Builders of solar farms and large roofs need a half-cut monocrystalline PV module: a framed panel that turns sunlight into direct current. Two installers lift it onto a rack, bolt or clamp it, earth it and plug it to its neighbours. It then stays outdoors for decades, washed now and then, and is exchanged whole if it fails.

The cells are already contracted: halves of 210 mm wafers, 210 x 105 x 0.18 mm, 12 busbars, each 0.595 V and 8.9 A at peak power. The rack has two purlins crossing behind the module, 1400 mm apart. Some customers use trackers with bolts 400 mm apart. Modules stand upright, side by side, 20 mm apart.

| Need | Target or limit |
|---|---|
| Peak power | at least 550 W |
| Outline | at most 2400 x 1450 mm |
| Edge depth | 35 mm, for standard module clamps |
| Bolts | M8, 1400 and 400 mm apart lengthwise, 1256 mm across |
| Earthing | M4 screw |
| Mass | at most 36 kg |
| Open-circuit voltage | at most 50 V |
| Current at peak power | at most 20 A |
| System | 1500 V DC, 30 A string fuse |
| One cell shaded | at most 40% of power lost |
| Load on two purlins | 5400 Pa front, 2400 Pa rear |
| Load on tracker bolts | 800 Pa |
| Live metal to panel edge | at least 10.4 mm (IEC 61730) |
| Connectors | IEC 62852, 4 mm contacts; reach the neighbour without an extension |
| Pull on a lead | 100 N |
| Electrical enclosures | IP68 |
| Environment | -40 to +85 °C, 25 years outdoors |
| Volume | 500,000 a year |
| Factory cost | at most €90 |

---

**Filling the outline**

The bolts and the cells nearly fix the plan. Seven columns of cells need 7 x 211.5 - 1.5 = 1479 mm, already over the width limit. Five would give a frame about 1090 mm wide, which cannot reach bolts 1256 mm apart. So I take six columns. Eighteen rows give about 546 W, just short; twenty give 120 cells and clear the target. Twenty-two would fit, but add weight and cost for power nobody asks for.

All 120 cells in series would give 84 V open circuit. I split the panel across its middle into two halves of 60 in series and put the halves in parallel: 42 V open. At peak, 60 x 0.595 V less 0.87 V lost in copper is 34.8 V. With 2% of the light lost in the glass and film, the current is 2 x 8.72 = 17.4 A. That makes 607 W, which I rate at 605 W.

Each column of ten cells is a string. Neighbouring strings point opposite ways, so a ribbon at the far end joins two into a loop of 20. Three loops in series need three bypass diodes. If shade takes out one third, the rest gives 23.2 - 0.35 = 22.9 V, a loss of about 34%. One diode across the whole module would lose everything.

Cells stand 1.5 mm apart between columns and 1.2 mm between rows, with 12 mm across the middle for 8 mm ribbons. The end ribbons are only 4 mm wide, which leaves 11.2 mm from live copper to the glass edge. The 8 mm ribbon there would leave 7.2 mm and fail.

**Wires, films and glass**

Twelve copper wires of 0.3 mm run from each cell's front to the next one's rear. Each carries 0.73 A through about 25 mΩ per cell face; as current builds up along the wire, the loss is I²R/3, or about 13 W over 2,880 such lengths. A 0.4 mm wire would lose less, but would reach 0.49 mm from the cells' mid-plane into a 0.5 mm film. The 0.3 mm wire reaches 0.39 mm there, but 0.475 mm on the ribbons. The 0.025 mm of film left over it must be checked in cut samples, and the film thickened if that fails.

The front is bought 3.2 mm tempered low-iron glass. Behind it come clear EPDM film, cells, a second film and a 0.33 mm backsheet of polyester stabilised against sunlight and damp, laminated at 145 °C. Two 2 mm panes would avoid a plastic rear, but weigh 28 kg against 24 kg for glass and backsheet, and push the module to about 37 kg. The mass limit rules them out.

**A frame that hangs on four bolts**

The rails are extruded 6061-T6, anodised, 35 mm deep for the clamps. A groove holds the 4.53 mm laminate with 0.5 mm of silicone on each face and 1.6 mm between glass edge and metal. The front lip laps the glass by 8 mm. Below the groove is a closed chamber, 10 mm wide.

Only the long rails meet the rack, so only they carry the 33 mm bolt flange. The slots sit 23.5 mm in, where an M8 flange bolt, 17.9 mm across, clears the inner wall by 0.75 mm when centred. Leaving the flange off the short rails saves about 0.4 kg of aluminium a module, 200 tonnes a year; the cost aim decides that. It also leaves no ledge there to hold water.

Wind from behind is 6.8 kN. With half spread along each long rail and bolts at 1400 mm, the bending moment at mid-length is 266 N·m. On a section modulus of about 1,500 mm³ that is 177 MPa, against a yield of 240 MPa. If the short rails bring 0.5 kN to each end, the peak moves to the bolts: about 275 N·m, or 190 MPa through the slots. The inner wall is 2.4 mm thick here; the short rail's is 1.4 mm.

Snow is 15.3 kN. If the rails took all of it, the same sum gives 400 MPa and they would yield. The laminate, however, sags onto the purlins. I estimate 3.2 kN on each and about 180 MPa in the long rails away from the bolts, with local yielding at the bolts, so these rails need a heavier section; both estimates are still to be tested. The snow rating therefore belongs to a rack with purlins behind the glass, and the installation sheet must say so.

At the corners I weighed screws against keys. Screws mean at least eight to drive per module, four million a year, plus ports for them in the profile. A ribbed aluminium key pressed into both chambers needs neither. The inner walls are then punched in behind a rib, which locks the corner and is meant to bond the anodised rails to the bare key. Drain holes of 6 mm empty the chambers.

**Getting the current out**

One box in the middle would need leads of about 600 mm each, before any slack, to meet the neighbour's. With three boxes along the middle gap, one per diode, the outer cable exits are only 161 mm from the module's edges. Between neighbours that leaves 342 mm, which two 300 mm leads bridge with slack.

The ribbons pass through slots in the rear film and backsheet, through the box floor, and fold onto tinned copper terminals. The diode is soldered across the two terminals. Carrying 18.8 A at 0.35 V it makes 6.6 W, so each terminal is a channel, 40 x 30 mm with 7 mm fins, that spreads heat into the potting and the box. I estimate 8 K/W at the chip: 128 °C on a 75 °C module, and 138 °C at the brief's 85 °C.

The boxes are moulded in flame-retardant high-heat PC, 110 x 38 x 16 mm. Silicone potting covers all live parts, so the snap-on lid is only a cover. The lead is sealed by an O-ring squeezed 23% between the 5.7 mm jacket and an 8 mm seat. A welded-on clamp grips the jacket with three forks, so that a pull does not reach the terminal weld. The lid's rear face is 25.6 mm behind the frame's front, well inside the 35 mm.

**Making and joining**

At this volume the rails and keys are extruded and cut, the plastic parts moulded, the terminals stamped in a progressive die. Wire and ribbon come solder-coated off spools. Films and backsheet come off rolls, so they need only a plain outline and slots. Glass, cells, diodes, O-rings, tape and connectors are bought.

Strings are soldered, joined by ribbons with their ends upright, taped together and laid on film and glass. Rear film and backsheet go over these, and the stack is laminated and trimmed. The long rails go on with silicone in their grooves, then the short rails with their keys, and the corners are staked. Each diode is soldered to its bare terminals before these are heat-staked into a box; leads are welded and clamped. The boxes are bonded on, the ribbons soldered, the potting poured and the lids snapped on.

**Check against the brief**

- Power: met, 605 W against 550 W.
- Outline and edge depth: met, 2172 x 1303 x 35 mm (limit 2400 x 1450).
- Bolts and earthing: bolts met, 9 x 14 mm slots at both spans and 1256 mm across. The 4.2 mm earth holes take the M4 screw, which needs a toothed washer to cut the anodising. Continuity there and through the stakes is to be tested.
- Mass: to be checked with the heavier long rails. Without them my sum, with EPDM film, is nearly 33 kg, which is the rating.
- Voltage and current: met at 25 °C, 42 V of 50 and 17.4 A of 20. At -40 °C the usual 0.3% per kelvin gives 50.2 V, just over the limit, so the cells' data must show 0.29% or less. Insulation at 1500 V and fault current up to the 30 A fuse are to be tested.
- Shade: met, about 34% lost of the 40% allowed.
- 5400 and 2400 Pa: 5400 not met, 2400 to be tested. I expect local yielding round the bolts and little reserve. The long rails need a heavier section, worked out to stay below yield there under full snow and then tested at both loads; it costs aluminium and some of the 3 kg left under the mass limit. The model below still lacks these rails and cannot be released without them.
- 800 Pa on tracker bolts: to be tested; bending at the slots comes to about 140 MPa with the load spread along the rails, and about 200 MPa with the short rails' share at their ends.
- Live metal to edge: 11.2 mm as drawn, against 10.4 mm. Whether 0.8 mm covers laying and drift in the laminator must be worked out; if not, glass and frame must grow.
- Connectors and reach: reach met, 600 mm of leads over 342 mm. The connectors' IEC 62852 certificate is still to be had.
- 100 N pull and IP68: to be tested.
- Temperature and 25 years: to be tested. The posts under the terminals may reach 118 °C with a diode conducting, close to what plain PC bears, and 128 °C at the brief's 85 °C. Boxes, lids and clamps are therefore of a high-heat PC that softens no lower than 160 °C; that leaves 32 °C, and costs more. Plain polyester turns brittle in sunlight, and a crack could bare 1500 V to whoever washes the panel, so the backsheet is a film stabilised against sunlight and damp. Both plastics must pass ageing tests before release. Potted diodes cannot be replaced.
- Volume: not shown. 500,000 a year is one module every 63 s round the clock, and the line must be planned for it.
- Cost: not costed against the €90; parts and labour must be priced before release. The plain short rails, films off the roll and screwless corners serve it.

design.py (build123d, millimetres) builds the pieces and their assembly, and ends with product, the parts list, where each made piece names the folder of its shop programs. Its other words: bodies: what moves as one, the first standing still; joins: how the copies of a body hold; order: each copy with the way it comes from, and how far; stands: false if it is held, hung or bolted down; mounted: what a wall, door or bench holds; carries: the load of its use; yearly: how many are made in a year; spec: the ratings, loads, sizes and flows of such a product; tools: tool points with their payload; harnesses: wires and cables with their ends, holds and runs, cut to length.

FILE: design.py
"""605 W half-cut monocrystalline PV module: 120 cells, three split junction boxes."""
from math import pi, radians, tan

from build123d import *

# Pieces lie face down, as on the line: x across, y toward the lower rail, z from the front to the rear.
WIDTH, HEIGHT = 1303, 2172
DEPTH = 35

# Cell matrix
COLUMNS, ROWS, BUSBARS = 6, 10, 12
CELL_W, CELL_H = 210, 105
CELL_T = 0.18
COLUMN_GAP, ROW_GAP, CENTRE_GAP = 1.5, 1.2, 12
COLUMN_PITCH, ROW_PITCH = CELL_W + COLUMN_GAP, CELL_H + ROW_GAP
STRING_L = ROWS * ROW_PITCH - ROW_GAP
WIRE_D, WIRE_LAP, WIRE_PITCH = 0.3, 102, 17.3
JOGGLE, WIRE_R, WIRE_TAIL = 0.8, 0.6, 4.3
WIRE_Z = (CELL_T + WIRE_D) / 2
RIBBON_T, RIBBON_R, RIBBON_TAB = 0.35, 0.5, 5
CENTRE_RIBBON_W, END_RIBBON_W, END_RIBBON_GAP = 8, 4, 1  # leaves 11.2 to the glass edge; IEC 61730 asks 10.4
RISER_X = 9  # each ribbon ends this far from the middle of a column gap
LONG_RIBBON, SHORT_RIBBON = 2 * (COLUMN_PITCH - RISER_X), COLUMN_PITCH - 2 * RISER_X
TAPE = (16, 8, 0.06)

# Rails and corner keys
LIP_W, EDGE_R = 11, 0.5
RAIL_WALL, LIP_T, SHELF_T, FLANGE_T, CHAMBER_W = 1.4, 2.2, 1.8, 2.8, 10
# Only the long rails have a bolt flange, on a heavier inner wall; water runs off the short ones
FLANGE_W, FLANGE_WALL = 33, 2.4
OVERFLOW_AT, OVERFLOW_W, OVERFLOW_DEEP = 8, 3, 0.5  # groove for spare sealant
SLOT_L, SLOT_W, SLOT_IN = 14, 9, 23.5  # for M8 flange bolts, DIN 6921
SLOT_SPANS = (400, 1400)
EARTH_D, EARTH_SPAN = 4.2, 200  # for an M4 earthing screw
DRAIN_D, DRAIN_FROM_END, DRAIN_IN = 6, 65, RAIL_WALL + CHAMBER_W / 2
KEY_LEG, KEY_WALL, KEY_TIGHT, KEY_PLAY, KEY_LEAD = 44, 2, 0.08, 0.5, 1.5
KEY_RIBS, RIB_PITCH, RIB_H, RIB_LAND = 6, 5, 1.1, 0.8
STAKE_AT, STAKE_W, STAKE_DEEP = RAIL_WALL + KEY_LEG - 3 * RIB_PITCH, 8, RIB_H  # down to the third rib's root

# Laminate
GLASS_T, FILM_T, BACK_T = 3.2, 0.5, 0.33
OVERHANG = 10  # the plies come off their rolls this much larger all round than the glass
GLASS_IN, GLASS_R, SEAL_T = 3, 2, 0.5
GLASS_W, GLASS_H = WIDTH - 2 * GLASS_IN, HEIGHT - 2 * GLASS_IN
PLY_W, PLY_H = GLASS_W + 2 * OVERHANG, GLASS_H + 2 * OVERHANG
GLASS_Z = LIP_T + SEAL_T
CELL_Z = GLASS_Z + GLASS_T + FILM_T
REAR_Z = CELL_Z + FILM_T + BACK_T
SHELF_Z = REAR_Z + SEAL_T
CHAMBER_Z = SHELF_Z + SHELF_T
KEY_H = DEPTH - FLANGE_T - CHAMBER_Z - KEY_PLAY
PASS_L, PASS_W = 12, 3  # slots that let the ribbons out

# Junction boxes, bonded to the backsheet with silicone
BOX_PITCH = 2 * COLUMN_PITCH
BOX_L, BOX_W, BOX_H, BOX_R, WALL, DRAFT = 110, 38, 16, 4, 2, 1  # over 11 of bonded joint round live metal
BED_T, FOOT_D, FOOT_IN = 0.8, 3, 5  # four feet keep the bond line
BOX_Z = REAR_Z + BED_T
TERMINAL_T, TERMINAL_W, TERMINAL_FROM, TERMINAL_TO = 0.8, 30, 2, 42
FIN_H, FIN_R, SLIT_L, SLIT_W, POST_HOLE = 7, 0.8, 10, 1.6, 2.25
SEAT_Z, SEAT_X, SEAT_L, SEAT_W, POTTING_Z = 4.5, 20, 20, 1.4, 13.5  # the seats stand clear of all hot joints
PAD_Z = SEAT_Z + TERMINAL_T
POST_D, POST_H, POST_X, POST_SPAN, HEAD_D, HEAD_H = 2, 3.9, 26, 18, 3.4, 1
WELD = (8, 2, 2)  # the 4 mm2 strands, compacted on the terminal
ANVIL = (10, 8, 1)  # window in the floor for the welder's lower electrode
WELD_X, CABLE_Z = TERMINAL_TO - WELD[0] / 2, PAD_Z + WELD[2] / 2
CABLE_D, CABLE_BORE, LEAD_L = 5.7, 6.1, 300
SEAL_CORD, SEAL_BORE = 1.5, 8  # the O-ring is squeezed 23% onto the jacket
SPOUT_L, SPOUT_LEAD, LEAD_ANGLE = 2.5, 0.5, 20
NOSE_L, NOSE_W, PEG_D, PEG_H, PEG_SPAN = 10, 23, 2, 2, 15
FORKS, FORK_T, FORK_GAP, FORK_DROP = 3, 1.4, 5, 2.4
DIRECTOR_W, DIRECTOR_TIP, DIRECTOR_H = 0.8, 0.2, 0.3
CATCH_SPAN, CATCH_L, CATCH_OUT, CATCH_H = 60, 8, 1, 3
LID_T, SPIGOT_T, SPIGOT_H, PLAY = 1.6, 1.2, 2, 0.1
HOOK_T, HOOK_H, BARB, WINDOW_W, HOOK_PLAY = 1.4, 2.5, 0.9, 1.2, 0.3
SHUT_OFF = 3  # hooks and their windows lean this much, as the mould's halves shut on each other there
HOOK_Y, HOOK_DROP = BOX_W / 2 + CATCH_OUT + PLAY, BOX_H - CABLE_Z + HOOK_PLAY
HOOK_LEAN = HOOK_DROP * tan(radians(SHUT_OFF))
SPIGOT_IN = WALL + PLAY - (BOX_H - SPIGOT_H - WALL) * tan(radians(DRAFT))
CLAMP_X = (BOX_L + NOSE_L) / 2 + SPOUT_L + 2 * PLAY

# Bypass diode: a flat, clip-bonded package with a full-width copper pad under each pole
DIODE_BODY, DIODE_PAD, CATHODE_BEVEL = (12, 16, 3.5), (5, 14, 0.6), 1

# IEC 62852 PV connectors with 4 mm contacts
PLUG_D, PLUG_BODY, NUT_L, CONTACT_D = 18.8, 16, 20, 4
BARREL_D, BARREL_L, STEP_D, STEP_L, ORING_CORD = 8, 22.5, 9.2, 4.5, 1.5
SLEEVE_D, MOUTH_D, MOUTH_L, BORE_D, BORE_L, PIN_L = 12, 9.7, 5, 8.1, 23, 9.5
PLUG_FLATS, NECK_D, NECK_L, NUT_R, FLUTES, FLUTE_R = 15, 14, 2, 3, 10, 1
LATCH_X, LATCH_W, LATCH_T, LATCH_L, LATCH_BARB, COLLAR_W, COLLAR_L = 8.2, 4, 1.1, 10, 0.8, 8, 7
SHOULDER = Plane.XY.offset(NUT_L + PLUG_BODY)
PLUG_X, PLUG_Y, PLUG_Z = 550, 262, REAR_Z + PLUG_D / 2  # they hang on their leads


def inner_wall(flanged):
    return FLANGE_WALL if flanged else RAIL_WALL


def rail_section(flanged):
    """Outline and chamber, as (inward from the outer face, rearward from the front)."""
    inner, floor = RAIL_WALL + CHAMBER_W + inner_wall(flanged), DEPTH - FLANGE_T
    rear = [(inner, floor), (FLANGE_W, floor), (FLANGE_W, DEPTH)] if flanged else [(inner, DEPTH)]
    outline = [(0, 0), (LIP_W, 0), (LIP_W, LIP_T), (OVERFLOW_AT + OVERFLOW_W / 2, LIP_T),
               (OVERFLOW_AT, LIP_T - OVERFLOW_DEEP), (OVERFLOW_AT - OVERFLOW_W / 2, LIP_T), (RAIL_WALL, LIP_T),
               (RAIL_WALL, SHELF_Z), (inner, SHELF_Z), *rear, (0, DEPTH)]
    with BuildSketch() as section:
        Polygon(*outline, align=None)
        with Locations((RAIL_WALL, CHAMBER_Z)):
            Rectangle(CHAMBER_W, floor - CHAMBER_Z, align=Align.MIN, mode=Mode.SUBTRACT)
        fillet(section.vertices(), EDGE_R)
    return section.sketch


def rail(length, staked, flanged):
    section = rail_section(flanged)
    with BuildPart() as part:
        extrude(Plane.YZ * section, length / 2, both=True)
        for side in (-1, 1):  # mitres; their tips are filed blunt after framing
            split(bisect_by=Plane((side * length / 2, 0, 0), z_dir=(-side, -1, 0)))
        if staked:  # the inner wall is punched into each key, which locks the corner and bonds it for earthing
            for face, mode in ((0, Mode.ADD), (inner_wall(flanged), Mode.SUBTRACT)):
                with BuildSketch(Plane.XY.offset(CHAMBER_Z + KEY_H / 2)):
                    with Locations((length / 2 - STAKE_AT, RAIL_WALL + CHAMBER_W + face)):
                        Polygon((0, 0), (0, -STAKE_DEEP), (RIB_PITCH - RIB_LAND, 0), align=None)
                    mirror(about=Plane.YZ)
                extrude(amount=STAKE_W / 2, both=True, mode=mode)
        with BuildSketch(Plane.XY.offset(DEPTH)), Locations((0, DRAIN_IN)):
            with GridLocations(length - 2 * DRAIN_FROM_END, 0, 2, 1):
                Circle(DRAIN_D / 2)
        extrude(amount=-FLANGE_T, mode=Mode.SUBTRACT)
    return part.part


def make_short_rail(staked=True):
    return rail(WIDTH, staked, flanged=False)


def make_long_rail(staked=True):
    with BuildPart() as part:
        add(rail(HEIGHT, staked, flanged=True))
        with BuildSketch(Plane.XY.offset(DEPTH)), Locations((0, SLOT_IN)):
            for span in SLOT_SPANS:
                with GridLocations(span, 0, 2, 1):
                    SlotOverall(SLOT_L, SLOT_W)
            with GridLocations(EARTH_SPAN, 0, 2, 1):
                Circle(EARTH_D / 2)
        extrude(amount=-FLANGE_T, mode=Mode.SUBTRACT)
    return part.part


def key_section():
    """Two hollow legs; their ribs ramp in and bite on the way out."""
    crest = CHAMBER_W + KEY_TIGHT
    root = crest - RIB_H
    ribs = []
    for k in range(KEY_RIBS):
        x = KEY_LEG - (k + 1) * RIB_PITCH
        ribs += [(x + RIB_PITCH - RIB_LAND, root), (x + RIB_LAND, crest), (x, crest), (x, root)]
    with BuildSketch() as section:
        Polygon((EDGE_R, EDGE_R), (2 * EDGE_R, 0), (KEY_LEG - 2 * KEY_LEAD, 0), (KEY_LEG, KEY_LEAD), (KEY_LEG, root),
                *ribs, (root, root), align=None)
        with Locations((root, KEY_WALL)):
            RectangleRounded(KEY_LEG - root - 2 * KEY_LEAD, root - 2 * KEY_WALL, 1, align=Align.MIN, mode=Mode.SUBTRACT)
        mirror(about=Plane((0, 0, 0), z_dir=(1, -1, 0)))
        with Locations((root / 2, root / 2)):
            RectangleRounded(root - 2 * KEY_WALL, root - 2 * KEY_WALL, 1, mode=Mode.SUBTRACT)
    return section.sketch


def make_corner_key():
    with BuildPart() as part:
        extrude(key_section(), KEY_H, dir=(0, 0, 1))
    return part.part


def ribbon_passes(boxes=1):
    with BuildSketch() as slots, GridLocations(BOX_PITCH, 0, boxes, 1), GridLocations(2 * RISER_X, 0, 2, 1):
        SlotOverall(PASS_L, PASS_W, rotation=90)
    return slots.sketch


def ply(thickness, pierced=False):
    with BuildPart() as part:
        with BuildSketch():
            RectangleRounded(GLASS_W, GLASS_H, GLASS_R)
            if pierced:
                add(ribbon_passes(3), mode=Mode.SUBTRACT)
        extrude(amount=thickness)
    return part.part


def make_glass():
    return ply(GLASS_T)


# The films are drawn flat, as cut; in the laminator they melt round cells, wires and ribbons
def make_front_encapsulant():
    return ply(FILM_T)


def make_rear_encapsulant():
    return ply(FILM_T, pierced=True)


def make_backsheet():
    return ply(BACK_T, pierced=True)


def make_edge_seal():
    """The four beads, cured into one channel round the laminate."""
    with BuildPart() as part:
        with BuildSketch(Plane.XY.offset(-SEAL_T)):
            Rectangle(WIDTH - 2 * RAIL_WALL, HEIGHT - 2 * RAIL_WALL)
        extrude(amount=SHELF_Z - LIP_T)
        fillet(part.edges().filter_by(Plane.XY), EDGE_R)
        Box(WIDTH - 2 * LIP_W, HEIGHT - 2 * LIP_W, DEPTH, mode=Mode.SUBTRACT)
        add(ply(REAR_Z - GLASS_Z), mode=Mode.SUBTRACT)
    return part.part


def make_half_cell():
    with BuildPart() as part:
        Box(CELL_W, CELL_H, CELL_T)
    return part.part


def make_fixing_tape():
    with BuildPart() as part:
        Box(*TAPE)
    return part.part


def wire_path(tail, step):
    """Corners (along, up) of a wire that lies on a cell and steps up past its edge."""
    return [(-WIRE_LAP, 0), (-JOGGLE / 2, 0), (JOGGLE / 2, step), (tail, step)]


CELL_WIRE = wire_path(WIRE_LAP, 2 * WIRE_Z)  # from one cell's front to the next one's rear
END_WIRE = wire_path(WIRE_TAIL, (RIBBON_T - CELL_T) / 2)  # from a string's last cell onto a ribbon


def wire(path):
    with BuildPart() as part:
        with BuildLine(Plane.YZ):
            FilletPolyline(*path, radius=WIRE_R)
        with BuildSketch(Plane.XZ.offset(WIRE_LAP)):
            Circle(WIRE_D / 2)
        sweep()
    return part.part


def make_cell_wire():
    return wire(CELL_WIRE)


def make_end_wire():
    return wire(END_WIRE)


def make_end_ribbon():
    with BuildPart() as part:
        Box(LONG_RIBBON, END_RIBBON_W, RIBBON_T)
    return part.part


RISE = BOX_Z + PAD_Z + RIBBON_T / 2 - CELL_Z
RISER = [(RIBBON_TAB, RISE), (0, RISE), (0, 0)]  # up through the terminal and folded onto its pad
UPRIGHT = RISE + RIBBON_TAB - (2 - pi / 2) * (RIBBON_R + RIBBON_T / 2)  # its height before it is folded
OUTER_RIBBON = RISER + [(SHORT_RIBBON, 0)]
INNER_RIBBON = RISER + [(LONG_RIBBON - x, z) for x, z in reversed(RISER)]


def ribbon(path):
    with BuildPart() as part:
        with BuildLine(Plane.XZ) as line:
            FilletPolyline(*path, radius=RIBBON_R + RIBBON_T / 2)
        with BuildSketch(Plane(line.wire() @ 0, x_dir=(0, 1, 0), z_dir=line.wire() % 0)):
            Rectangle(CENTRE_RIBBON_W, RIBBON_T)
        sweep()
    return part.part


def make_outer_ribbon():
    return ribbon(OUTER_RIBBON)


def make_inner_ribbon():
    return ribbon(INNER_RIBBON)


def box_plan(inset=0):
    with BuildSketch() as plan:
        RectangleRounded(BOX_L - 2 * inset, BOX_W - 2 * inset, BOX_R - inset)
    return plan.sketch


def box_room(top):
    with BuildPart() as part:
        extrude(Pos(Z=WALL) * box_plan(WALL), top - WALL, taper=-DRAFT)
        fillet(part.edges().group_by(Axis.Z)[0], EDGE_R)
    return part.part


def feet():
    with BuildPart() as part:
        with BuildSketch(), GridLocations(BOX_L - 2 * FOOT_IN, BOX_W - 2 * FOOT_IN, 2, 2):
            Circle(FOOT_D / 2)
        extrude(amount=-BED_T)
    return part.part


def make_box_bed():
    """The adhesive under a box, pressed out to the height of its feet."""
    with BuildPart() as part:
        with BuildSketch():
            add(box_plan())
            add(ribbon_passes(), mode=Mode.SUBTRACT)
        extrude(amount=-BED_T)
        add(feet(), mode=Mode.SUBTRACT)
    return part.part


def make_middle_box(staked=True):
    """Parted at the height of the cable, where the lid's catches stand."""
    with BuildPart() as part:
        for amount in (BOX_H - CABLE_Z, -CABLE_Z):
            extrude(Pos(Z=CABLE_Z) * box_plan(), amount, taper=DRAFT)
        add(box_room(BOX_H), mode=Mode.SUBTRACT)
        extrude(ribbon_passes(), WALL, mode=Mode.SUBTRACT)
        add(feet())
        # Catches
        with BuildSketch(Plane.YZ.offset(CATCH_SPAN / 2), Plane.YZ.offset(-CATCH_SPAN / 2)):
            with Locations((BOX_W / 2, CABLE_Z)):
                Polygon((-EDGE_R, 0), (CATCH_OUT, 0), (CATCH_OUT, EDGE_R), (-EDGE_R, CATCH_H), align=None)
            mirror(about=Plane.YZ)
        extrude(amount=CATCH_L / 2, both=True)
        # Seats and posts of the terminals
        posts = GridLocations(2 * POST_X, POST_SPAN, 2, 2).local_locations
        with BuildSketch(Plane.XY.offset(WALL)):
            with GridLocations(2 * SEAT_X, 0, 2, 1):
                Rectangle(SEAT_W, SEAT_L)
            with Locations(*posts):
                Circle(HEAD_D / 2)
        extrude(amount=SEAT_Z - WALL, taper=DRAFT)
        with BuildSketch(Plane.XY.offset(SEAT_Z)), Locations(*posts):
            Circle((POST_HOLE if staked else POST_D) / 2)
        extrude(amount=TERMINAL_T if staked else POST_H)
        if staked:
            with BuildSketch(Plane.XY.offset(PAD_Z)), Locations(*posts):
                Circle(HEAD_D / 2)
            extrude(amount=HEAD_H)
    return part.part


def saddle(length):
    """Half of the cable's grip: an arch with two wings, along x from 0."""
    with BuildPart() as part:
        with BuildSketch(Plane.YZ):
            Circle(SEAL_BORE / 2 + WALL)
            Rectangle(NOSE_W, 2 * WALL)
            Circle(SEAL_BORE / 2, mode=Mode.SUBTRACT)
        extrude(amount=length)
        split(bisect_by=Plane.XY)
    return part.part


def cable_bore():
    """From inside: the hole in the wall, the O-ring's seat, its lead-in and the trough of the nose."""
    mouth = SEAL_BORE + 2 * SPOUT_LEAD * tan(radians(LEAD_ANGLE))
    steps = [(-WALL, CABLE_BORE, WALL, 0), (0, SEAL_BORE, SPOUT_L - SPOUT_LEAD, 0),
             (SPOUT_L - SPOUT_LEAD, SEAL_BORE, SPOUT_LEAD, LEAD_ANGLE), (SPOUT_L, mouth, 4 * NOSE_L, DRAFT / 2)]
    with BuildPart() as part:
        for x, d, length, flare in steps:
            with BuildSketch(Plane.YZ.offset(BOX_L / 2 + x)), Locations((0, CABLE_Z)):
                Circle(d / 2)
            extrude(amount=length, taper=-flare)
    return part.part


def anvil_window(side=1):
    with BuildPart() as part:
        with BuildSketch(), Locations((side * WELD_X, 0)):
            RectangleRounded(*ANVIL)
        extrude(amount=WALL)
    return part.part


def make_lead_box(staked=True):
    root, reach = BOX_L / 2 - WALL / 2, WALL / 2 + SPOUT_L + NOSE_L
    with BuildPart() as part:
        add(make_middle_box(staked))
        add(anvil_window(), mode=Mode.SUBTRACT)
        with BuildSketch(Plane.YZ.offset(root)), Locations((0, CABLE_Z)):  # spout round the O-ring
            Circle(SEAL_BORE / 2 + WALL)
        extrude(amount=reach - NOSE_L)
        with Locations((root, 0, CABLE_Z)):
            add(saddle(reach), rotation=(180, 0, 0))
        with BuildSketch(Plane.XY.offset(CABLE_Z - WALL)), Locations((root + reach / 2, 0)):  # ribs against a pull on the lead
            with GridLocations(0, NOSE_W - WALL, 1, 2):
                Rectangle(reach, WALL)
        extrude(amount=WALL - CABLE_Z, taper=DRAFT)
        add(cable_bore(), mode=Mode.SUBTRACT)
        with Locations((CLAMP_X, 0, CABLE_Z)), GridLocations(0, PEG_SPAN, 1, 2):
            Hole(PEG_D / 2 + PLAY)
    return part.part


def make_cable_seal():
    """As stretched onto the lead."""
    with BuildPart() as part:
        Torus((CABLE_D + SEAL_CORD) / 2, SEAL_CORD / 2)
    return part.part


def clamp_draft():
    with BuildPart() as part:
        with BuildSketch(), Locations((NOSE_L / 2, 0)):
            Rectangle(NOSE_L, NOSE_W)
        extrude(amount=SEAL_BORE, both=True, taper=DRAFT)
    return part.part


# It is drawn standing on its energy directors; welding sinks it by their height
def make_cable_clamp():
    tips, pitch = Plane.XY.offset(-FORK_DROP), (NOSE_L - FORK_T) / (FORKS - 1)
    with BuildPart() as part:
        # Forks reach into the trough and bite the jacket from both sides; the first shuts the O-ring in.
        with BuildSketch(Plane.YZ):
            Circle(SEAL_BORE / 2)
            with Locations((0, CABLE_D / 2 - SEAL_BORE)):
                SlotOverall(2 * SEAL_BORE, FORK_GAP, rotation=90, mode=Mode.SUBTRACT)
        extrude(amount=NOSE_L)
        split(bisect_by=tips)
        with BuildSketch(tips), Locations((NOSE_L / 2, 0)), GridLocations(pitch, 0, FORKS - 1, 1):
            Rectangle(pitch - FORK_T, NOSE_W)
        extrude(amount=SEAL_BORE, taper=DRAFT, mode=Mode.SUBTRACT)
        add(saddle(NOSE_L))
        add(clamp_draft(), mode=Mode.INTERSECT)
        with BuildSketch(), Locations((NOSE_L / 2, 0)), GridLocations(0, PEG_SPAN, 1, 2):
            Circle(PEG_D / 2)
        extrude(amount=-PEG_H, taper=DRAFT)
        with BuildSketch(Plane.YZ), GridLocations(NOSE_W - 2 * WALL, 0, 2, 1):  # energy directors
            Polygon((-DIRECTOR_W / 2, 0), (-DIRECTOR_TIP / 2, -DIRECTOR_H), (DIRECTOR_TIP / 2, -DIRECTOR_H),
                    (DIRECTOR_W / 2, 0), align=None)
        extrude(amount=NOSE_L)
    return part.part


def hook_plan(start, end):
    """A rectangle at each catch, measured outward from the hook's inner face at its barb."""
    with BuildSketch() as plan, GridLocations(CATCH_SPAN, 2 * HOOK_Y + start + end, 2, 2):
        Rectangle(CATCH_L, end - start)
    return plan.sketch


def hook_windows():
    """The room over each barb, open through the lid."""
    with BuildPart() as part:
        extrude(Pos(Z=-HOOK_DROP) * hook_plan(-WINDOW_W, 0), HOOK_DROP + LID_T, taper=-SHUT_OFF)
    return part.part


def make_lid():
    with BuildPart() as part:
        extrude(hook_plan(-BARB - HOOK_LEAN, HOOK_T + HOOK_LEAN), -(HOOK_DROP + HOOK_H), taper=SHUT_OFF)
        tips = part.edges().group_by(Axis.Z)[0].filter_by(Axis.X).filter_by_position(Axis.Y, -HOOK_Y, HOOK_Y)
        chamfer(tips, BARB)  # lead-in
        with BuildSketch():
            RectangleRounded(BOX_L, 2 * (HOOK_Y + HOOK_T + HOOK_LEAN), BOX_R)
        extrude(amount=LID_T, taper=DRAFT)
        fillet(part.edges().group_by(Axis.Z)[-1], EDGE_R)
        with BuildSketch():  # spigot
            add(box_plan(SPIGOT_IN))
            add(box_plan(SPIGOT_IN + SPIGOT_T), mode=Mode.SUBTRACT)
        extrude(amount=-SPIGOT_H)
        add(hook_windows(), mode=Mode.SUBTRACT)
    return part.part


def make_terminal():
    """A channel that spreads the diode's heat over the floor and side walls of the box."""
    with BuildPart() as part:
        with BuildSketch(Plane.YZ.offset(TERMINAL_FROM)), Locations((0, FIN_H)):
            RectangleRounded(TERMINAL_W, 2 * FIN_H, FIN_R + TERMINAL_T)
            RectangleRounded(TERMINAL_W - 2 * TERMINAL_T, 2 * (FIN_H - TERMINAL_T), FIN_R, mode=Mode.SUBTRACT)
        extrude(amount=TERMINAL_TO - TERMINAL_FROM)
        split(bisect_by=Plane.XY.offset(FIN_H), keep=Keep.BOTTOM)
        with BuildSketch():
            with Locations((RISER_X, 0)):
                SlotOverall(SLIT_L, SLIT_W, rotation=90)
            with Locations((POST_X, 0)), GridLocations(0, POST_SPAN, 1, 2):
                Circle(POST_HOLE / 2)
        extrude(amount=TERMINAL_T, mode=Mode.SUBTRACT)
    return part.part


def make_bypass_diode():
    """The bevel at -x marks the cathode."""
    standing = (Align.CENTER, Align.CENTER, Align.MIN)
    with BuildPart() as part:
        Box(*DIODE_BODY, align=standing)
        chamfer(part.edges().group_by(Axis.Z)[-1].sort_by(Axis.X)[0], CATHODE_BEVEL)
        with GridLocations(2 * TERMINAL_FROM + DIODE_PAD[0], 0, 2, 1):
            Box(*DIODE_PAD, align=standing)
    return part.part


def make_middle_potting():
    with BuildPart() as part:
        add(box_room(POTTING_Z))
        extrude(Pos(Z=WALL) * ribbon_passes(), -(WALL + BED_T + BACK_T))
        add([make_middle_box(), Pos(Z=PAD_Z) * make_bypass_diode()], mode=Mode.SUBTRACT)
        with PolarLocations(0, 2):
            add(Pos(Z=SEAT_Z) * make_terminal(), mode=Mode.SUBTRACT)
            add(Pos(RISER_X, 0, CELL_Z - BOX_Z) * make_outer_ribbon(), mode=Mode.SUBTRACT)
    return part.part


def lead_potting(side):
    with BuildPart() as part:
        add([make_middle_potting(), anvil_window(side)])
        with BuildSketch(Plane.YZ.offset(side * TERMINAL_TO)), Locations((0, CABLE_Z)):
            Circle(CABLE_D / 2)
        extrude(amount=side * BOX_L / 2, mode=Mode.SUBTRACT)
        with Locations((side * WELD_X, 0, CABLE_Z)):
            Box(*WELD, mode=Mode.SUBTRACT)
    return part.part


def make_plus_potting():
    return lead_potting(-1)


def make_minus_potting():
    return lead_potting(1)


def plug_rear():
    """Body and fluted gland nut; the cable enters at z = 0 and the shoulder is on top."""
    with BuildPart() as part:
        with BuildSketch():
            Circle(PLUG_D / 2)
        extrude(amount=NUT_L)
        fillet(part.edges().sort_by(Axis.Z)[0], NUT_R)
        with BuildSketch(), PolarLocations(PLUG_D / 2, FLUTES):
            Circle(FLUTE_R)
        extrude(amount=NUT_L - NUT_R, mode=Mode.SUBTRACT)
        with BuildSketch(Plane.XY.offset(NUT_L)):
            Circle(NECK_D / 2)
        extrude(amount=NECK_L)
        with BuildSketch(SHOULDER):
            Circle(PLUG_D / 2)
            Rectangle(PLUG_D, PLUG_FLATS, mode=Mode.INTERSECT)
        extrude(amount=NECK_L - PLUG_BODY)
    return part.part


def make_female_connector():
    with BuildPart() as part:
        add(plug_rear())
        for d, length in ((STEP_D, STEP_L), (BARREL_D, BARREL_L)):
            with BuildSketch(SHOULDER):
                Circle(d / 2)
                Circle(CONTACT_D / 2, mode=Mode.SUBTRACT)
            extrude(amount=length)
        with Locations(SHOULDER.offset(STEP_L / 2)):  # O-ring, as squeezed by the mate
            Torus((MOUTH_D - ORING_CORD) / 2, ORING_CORD / 2)
        with BuildSketch(Plane.XZ):  # latch arms, pointed so that they clear the mate's sleeve when bent in
            with Locations((LATCH_X, SHOULDER.origin.Z)):
                Polygon((-LATCH_T, 0), (0, 0), (0, COLLAR_L + PLAY), (LATCH_BARB, COLLAR_L + PLAY),
                        (-PLAY, LATCH_L), (-LATCH_T / 2, LATCH_L), align=None)
            mirror(about=Plane.YZ)
        extrude(amount=LATCH_W / 2, both=True)
    return part.part


def make_male_connector():
    mouth = SHOULDER.offset(BORE_L)
    with BuildPart() as part:
        add(plug_rear())
        with BuildSketch(mouth):  # the latches pass through this collar and catch behind it
            Circle(PLUG_D / 2)
            Rectangle(PLUG_D, COLLAR_W, mode=Mode.INTERSECT)
            Rectangle(2 * (LATCH_X + PLAY), LATCH_W + 4 * PLAY, mode=Mode.SUBTRACT)
        extrude(amount=-COLLAR_L)
        for d, length, mode in ((SLEEVE_D, BORE_L, Mode.ADD), (MOUTH_D, MOUTH_L, Mode.SUBTRACT), (BORE_D, BORE_L, Mode.SUBTRACT)):
            with BuildSketch(mouth):
                Circle(d / 2)
            extrude(amount=-length, mode=mode)
        with BuildSketch(SHOULDER):  # pin
            Circle(CONTACT_D / 2)
        extrude(amount=PIN_L)
    return part.part


def centred(count, pitch):
    return [(k - (count - 1) / 2) * pitch for k in range(count)]


# The module is upright; its long rails are bolted to a rack.
MODULE = Pos(Z=HEIGHT / 2) * Rot(X=-90)
MATRIX = MODULE * Pos(Z=CELL_Z)
BOTH_WAYS = [Rot(Z=0), Rot(Z=180)]
# A string has plus at its -y end. Neighbours point opposite ways, and the two halves mirror each other.
STRINGS = [MATRIX * Pos(x, side * (CENTRE_GAP + STRING_L) / 2) * BOTH_WAYS[(column + half) % 2]
           for half, side in enumerate((1, -1)) for column, x in enumerate(centred(COLUMNS, COLUMN_PITCH))]
STRING_ENDS = [Rot(Z=180), Rot(Y=180)]  # plus on the cell's rear, minus on its front
WIRE_XS = centred(BUSBARS, WIRE_PITCH)
TAPE_ROWS = (1, ROWS - 2)
END_RIBBON_Y = CENTRE_GAP / 2 + STRING_L + END_RIBBON_GAP + END_RIBBON_W / 2
LEAD_BOXES = [MODULE * turn * Pos(BOX_PITCH, 0, BOX_Z) for turn in reversed(BOTH_WAYS)]  # plus, minus
BOXES = LEAD_BOXES + [MODULE * Pos(Z=BOX_Z)]
CORNERS = [MODULE * Pos(sx * (WIDTH / 2 - RAIL_WALL), sy * (HEIGHT / 2 - RAIL_WALL), CHAMBER_Z + KEY_PLAY / 2) * Rot(Z=90 * k)
           for k, (sx, sy) in enumerate([(-1, -1), (1, -1), (1, 1), (-1, 1)])]

if __name__ == "__main__":
    long_rail, short_rail, key = make_long_rail(), make_short_rail(), make_corner_key()
    cell, cell_wire, end_wire, tape = make_half_cell(), make_cell_wire(), make_end_wire(), make_fixing_tape()
    end_ribbon, inner_ribbon, outer_ribbon = make_end_ribbon(), make_inner_ribbon(), make_outer_ribbon()
    lead_box, clamp, lid = make_lead_box(), make_cable_clamp(), make_lid()
    terminal, diode, bed, cable_seal = make_terminal(), make_bypass_diode(), make_box_bed(), make_cable_seal()
    assembly = Compound(children=[
        *[MODULE * turn * Pos(X=-WIDTH / 2) * Rot(Z=-90) * long_rail for turn in BOTH_WAYS],  # Long rail
        *[MODULE * turn * Pos(Y=-HEIGHT / 2) * short_rail for turn in BOTH_WAYS],  # Short rail
        *[corner * key for corner in CORNERS],  # Corner key
        MODULE * Pos(Z=GLASS_Z) * make_edge_seal(),  # Edge seal-1
        MODULE * Pos(Z=GLASS_Z) * make_glass(),  # Glass-1
        MATRIX * Pos(Z=-FILM_T) * make_front_encapsulant(),  # Front encapsulant-1
        MATRIX * make_rear_encapsulant(),  # Rear encapsulant-1
        MATRIX * Pos(Z=FILM_T) * make_backsheet(),  # Backsheet-1
        *[s * Pos(Y=y) * cell for s in STRINGS for y in centred(ROWS, ROW_PITCH)],  # Half cell
        *[s * Pos(x, y, -WIRE_Z) * cell_wire for s in STRINGS for y in centred(ROWS - 1, ROW_PITCH) for x in WIRE_XS],  # Cell wire
        *[s * end * Pos(x, ROWS * ROW_PITCH / 2, WIRE_Z) * end_wire for s in STRINGS for end in STRING_ENDS for x in WIRE_XS],  # End wire
        *[MATRIX * Pos(x, side * ((CENTRE_GAP + CELL_H) / 2 + row * ROW_PITCH), (CELL_T + TAPE[2]) / 2) * tape
          for side in (1, -1) for x in centred(COLUMNS - 1, COLUMN_PITCH) for row in TAPE_ROWS],  # Fixing tape
        *[MATRIX * Pos(x, side * END_RIBBON_Y) * end_ribbon for side in (1, -1) for x in centred(3, BOX_PITCH)],  # End ribbon
        *[MATRIX * turn * Pos(X=RISER_X) * inner_ribbon for turn in reversed(BOTH_WAYS)],  # Inner ribbon
        *[MATRIX * turn * Pos(X=BOX_PITCH + RISER_X) * outer_ribbon for turn in reversed(BOTH_WAYS)],  # Outer ribbon
        *[box * bed for box in BOXES],  # Box bed
        *[box * lead_box for box in LEAD_BOXES],  # Lead box
        BOXES[2] * make_middle_box(),  # Middle box-1
        *[box * turn * Pos(Z=SEAT_Z) * terminal for box in BOXES for turn in BOTH_WAYS],  # Terminal
        *[MODULE * Pos(box.position.X, 0, BOX_Z + PAD_Z) * diode for box in BOXES],  # Bypass diode
        *[box * Pos((BOX_L + SEAL_CORD) / 2, 0, CABLE_Z) * Rot(Y=90) * cable_seal for box in LEAD_BOXES],  # Cable seal
        *[box * Pos(CLAMP_X - NOSE_L / 2, 0, CABLE_Z + DIRECTOR_H) * clamp for box in LEAD_BOXES],  # Cable clamp
        MODULE * Pos(-BOX_PITCH, 0, BOX_Z) * make_plus_potting(),  # Plus potting-1
        MODULE * Pos(BOX_PITCH, 0, BOX_Z) * make_minus_potting(),  # Minus potting-1
        BOXES[2] * make_middle_potting(),  # Middle potting-1
        *[box * Pos(Z=BOX_H) * lid for box in BOXES],  # Lid
        MODULE * Pos(-PLUG_X, PLUG_Y, PLUG_Z) * Rot(X=-90, Z=90) * make_female_connector(),  # Female connector-1
        MODULE * Pos(PLUG_X, PLUG_Y, PLUG_Z) * Rot(X=-90, Z=90) * make_male_connector(),  # Male connector-1
    ])


def copies(name, count, batch=0):
    return [f"{name}-{batch * count + k + 1}" for k in range(count)]


def cells(string):
    return copies("Half cell", ROWS, string)


def wires(string, gap):
    """The wires before that cell of a string, counted from its plus end."""
    if gap in (0, ROWS):
        return copies("End wire", BUSBARS, 2 * string + gap // ROWS)
    return copies("Cell wire", BUSBARS, string * (ROWS - 1) + gap - 1)


EVERY_STRING = range(len(STRINGS))
FILMS = ["Front encapsulant-1", "Rear encapsulant-1"]
RAILS = copies("Long rail", 2) + copies("Short rail", 2)
CENTRE_RIBBONS = ["Outer ribbon-1", "Inner ribbon-1", "Inner ribbon-2", "Outer ribbon-2"]  # from plus to minus
BOX_NAMES = copies("Lead box", 2) + ["Middle box-1"]
POTTINGS = ["Plus potting-1", "Minus potting-1", "Middle potting-1"]
TAPED = [(cells(s)[~row if s % 2 else row], cells(s + 1)[row if s % 2 else ~row])
         for s in EVERY_STRING if (s + 1) % COLUMNS for row in TAPE_ROWS]

# Edge seal, beds and potting are themselves the adhesive.
joins = [["Glass-1", FILMS[0], "glue"], [*FILMS, "glue"], [FILMS[1], "Backsheet-1", "glue"]]
joins += [["Edge seal-1", other, "glue"] for other in RAILS + ["Glass-1", "Backsheet-1"]]
KEYED = [(f"Corner key-{k}", RAILS[r]) for k, pair in enumerate([(0, 2), (1, 2), (1, 3), (0, 3)], 1) for r in pair]
# The extrusions scatter by more than the ribs are tight: the ribs locate a key, the stakes hold it.
joins += [[*pair, "press"] for pair in KEYED] + [[*reversed(pair), "stake"] for pair in KEYED]
joins += [[f"Fixing tape-{k}", name, "glue"] for k, pair in enumerate(TAPED, 1) for name in pair]
for s in EVERY_STRING:
    ribbons = [CENTRE_RIBBONS[(s % COLUMNS + 1) // 2], f"End ribbon-{s // 2 + 1}"]
    series = [ribbons[s % 2], *cells(s), ribbons[1 - s % 2]]
    joins += [[w, name, "solder"] for gap in range(ROWS + 1) for w in wires(s, gap) for name in series[gap:gap + 2]]
    joins += [[name, film, "glue"] for name in cells(s) for film in FILMS]
joins += [[f"Terminal-{k}", CENTRE_RIBBONS[r], "solder"] for k, r in enumerate([0, 1, 3, 2, 2, 1], 1)]
for k, (name, potting) in enumerate(zip(BOX_NAMES, POTTINGS), 1):
    joins += [[f"Box bed-{k}", other, "glue"] for other in (name, "Backsheet-1")]
    joins += [[potting, name, "glue"], [f"Lid-{k}", name, "snap"]]
    for t in copies("Terminal", 2, k - 1):
        joins += [[name, t, "stake"], [f"Bypass diode-{k}", t, "solder"]]
joins += [[f"Cable clamp-{k}", f"Lead box-{k}", "weld"] for k in (1, 2)]


def put(*names, way=(0, 1, 0)):
    return {"put": names, "from": way, "travel": 60}


def pour(*names):
    return {"put": names, "in_place": "poured"}


def lay_wires(gap):
    return put(*[w for s in EVERY_STRING for w in wires(s, gap)])


stringing = [step for row in reversed(range(ROWS)) for step in (lay_wires(row + 1), put(*[cells(s)[row] for s in EVERY_STRING]))]
order = [
    {"group": "matrix", "steps": [*stringing, put(*CENTRE_RIBBONS, *copies("End ribbon", COLUMNS)), lay_wires(0),
                                  put(*copies("Fixing tape", len(TAPED)))]},
    put("Glass-1"), put(FILMS[0]), put("@matrix"), put(FILMS[1]), put("Backsheet-1"),
    put("Long rail-1", way=(-1, 0, 0)), put("Long rail-2", way=(1, 0, 0)),
]
for k, side in ((1, 1), (2, -1)):
    steps = [put(f"Short rail-{k}"), put(f"Corner key-{2 * k - 1}", way=(-side, 0, 0)), put(f"Corner key-{2 * k}", way=(side, 0, 0))]
    order += [{"group": f"keyed rail {k}", "steps": steps}, put(f"@keyed rail {k}", way=(0, 0, side))]
# Each rail brings its bead in its groove; the beads spread and cure once the frame is closed.
order += [pour("Edge seal-1")]
# A diode is reflowed onto its bare terminals; the lead is welded through the window before the box is bonded.
for k, (name, side) in enumerate(zip(BOX_NAMES, (-1, 1, 0)), 1):
    unit = [put(*copies("Terminal", 2, k - 1)), put(f"Bypass diode-{k}")]
    steps = [{"group": f"diode unit {k}", "steps": unit}, put(name), put(f"@diode unit {k}")]
    if side:
        steps += [put(f"Cable seal-{k}", way=(side, 0, 0)), put(f"Cable clamp-{k}")]
    order += [{"group": f"box {k}", "steps": steps}, pour(f"Box bed-{k}"), put(f"@box {k}")]
# The connectors are crimped and screwed onto their leads before the boxes are bonded
order += [put("Female connector-1", "Male connector-1"), pour(*POTTINGS), put(*copies("Lid", 3))]


def lead(k, net, side, plug):
    """From the outer terminal, through O-ring and clamp and down to the connector."""
    # The cable is drawn from the terminal's edge; its bared strands lap 8 onto it and are welded there
    def at(x, y, z):
        return [side * x, z, HEIGHT / 2 - y]
    outward = [side, 0, 0]
    return {
        "name": f"Lead {net}", "after": f"Cable seal-{k}",
        "ends": {"box": {"on": f"Terminal-{2 * k - 1}", "by": "weld", "at": at(BOX_PITCH + TERMINAL_TO - 0.5, 0, BOX_Z + CABLE_Z), "out": outward},
                 "plug": {"on": plug, "drawn": plug, "by": "MC4", "at": at(PLUG_X, PLUG_Y, PLUG_Z), "out": [0, 0, 1], "fitted_in_place": True}},
        "holds": {"clamp": {"by": f"Cable clamp-{k}", "at": at(BOX_PITCH + CLAMP_X, 0, BOX_Z + CABLE_Z), "along": outward, "after": f"Cable clamp-{k}"}},
        "runs": [["box", CLAMP_X - TERMINAL_TO - 0.5, "clamp", LEAD_L, at(PLUG_X - 20, 30, PLUG_Z), "plug"]],
        "cables": [{"kind": "1x4 solar cable 1500 V", "d": CABLE_D, "from": "box", "to": "plug", "cores": [[net, "1", "1", "black", 18.8]]}],
    }


def made(name, material, finish, **more):
    return {name: {"folder": name.lower().replace(" ", "_"), "material": material, "finish": finish, **more}}


COPPER = "copper ETP"
ALUMINIUM = "aluminium 6061-T6"
HOUSING = "PC V0 high-heat"  # softens no lower than 160 °C; the terminals' posts may reach 128
BACKSHEET = "polyester film UV- and hydrolysis-stabilised"
ENCAPSULANT = "rubber EPDM"
AREA = WIDTH * HEIGHT / 1e6
SNOW_PA, WIND_PA = 5400, 2400

product = {
    "name": "605 W half-cut monocrystalline PV module",
    "yearly": 500000,
    "pieces": {
        **made("Long rail", ALUMINIUM, "anodised aluminium", set=True),
        **made("Short rail", ALUMINIUM, "anodised aluminium", set=True),
        **made("Corner key", ALUMINIUM, "aluminium"),
        **made("Edge seal", "silicone", "white rubber"),
        **made("Front encapsulant", ENCAPSULANT, "clear"),
        **made("Rear encapsulant", ENCAPSULANT, "clear"),
        **made("Backsheet", BACKSHEET, "white plastic"),
        **made("Cell wire", COPPER, "tin"),
        **made("End wire", COPPER, "tin"),
        **made("End ribbon", COPPER, "tin"),
        **made("Inner ribbon", COPPER, "tin", set=True),
        **made("Outer ribbon", COPPER, "tin", set=True),
        **made("Lead box", HOUSING, "black plastic", set=True),
        **made("Middle box", HOUSING, "black plastic", set=True),
        **made("Cable clamp", HOUSING, "black plastic"),
        **made("Lid", HOUSING, "black plastic"),
        **made("Terminal", COPPER, "tin"),
        **made("Box bed", "silicone", "white rubber"),
        **made("Plus potting", "silicone", "white rubber"),
        **made("Minus potting", "silicone", "white rubber"),
        **made("Middle potting", "silicone", "white rubber"),
        "Glass": {"bought": "tempered low-iron solar glass 2166 x 1297 x 3.2, anti-reflection coated", "material": "glass", "finish": "clear", "grams": 22470},
        # Less 2% of light in glass and film and 0.87 V in the copper, the cells give 607 W at the connectors.
        "Half cell": {"bought": "monocrystalline solar half cell 210 x 105, 12 busbars, 0.595 V 8.9 A 5.3 W", "material": "crystal silicon", "finish": "#0a0808 paint", "grams": 9.2},
        "Fixing tape": {"bought": "heat-resistant adhesive PET tape, 8 wide", "material": "PET", "finish": "clear", "grams": 0.01},
        "Cable seal": {"bought": "ORING 5.5x1.5", "material": "silicone", "finish": "red rubber"},
        "Bypass diode": {"bought": "Schottky PV bypass diode 45 V 50 A, 0.35 V forward in use, flat module package 16 x 14", "material": "copper", "finish": "black plastic", "grams": 2.2},
        "Female connector": {"bought": "PV connector, MC4-compatible, female, 1500 V 30 A IP68", "material": "PA6 V0", "finish": "black plastic", "grams": 11},
        "Male connector": {"bought": "PV connector, MC4-compatible, male, 1500 V 30 A IP68", "material": "PA6 V0", "finish": "black plastic", "grams": 11},
    },
    "bodies": {"module": []},
    "joins": joins,
    "order": order,
    "harnesses": [lead(1, "PV+", -1, "Female connector-1"), lead(2, "PV-", 1, "Male connector-1")],
    "stands": False,
    "mounted": copies("Long rail", 2),
    "carries": [{"on": ["Glass-1"], "newtons": round(SNOW_PA * AREA), "way": [0, 1, 0]}],
    "spec": {
        # Volts is the system's insulation rating; one module gives 34.75 V at peak power and 42.04 V open.
        # The 30 A series fuse belongs to the string, outside the module.
        "size": [WIDTH, DEPTH, HEIGHT], "grams": 33000, "volts": 1500, "amps": 17.41, "watts": 605, "ip": "IP68",
        "mates": [["Female connector-1", "PV female"], ["Male connector-1", "PV male"],
                  *[[name, face] for name in RAILS[:2] for face in ("module clamp 35", "rack slots 9x14")]],
        "swap": {"pull": [0, -1, 0], "grip": "Long rail-1", "release": "rack bolts and connector latches", "live": False, "tools": True},
        "loads": [{"on": "Glass-1", "newtons": round(WIND_PA * AREA), "way": [0, -1, 0]}],
    },
}
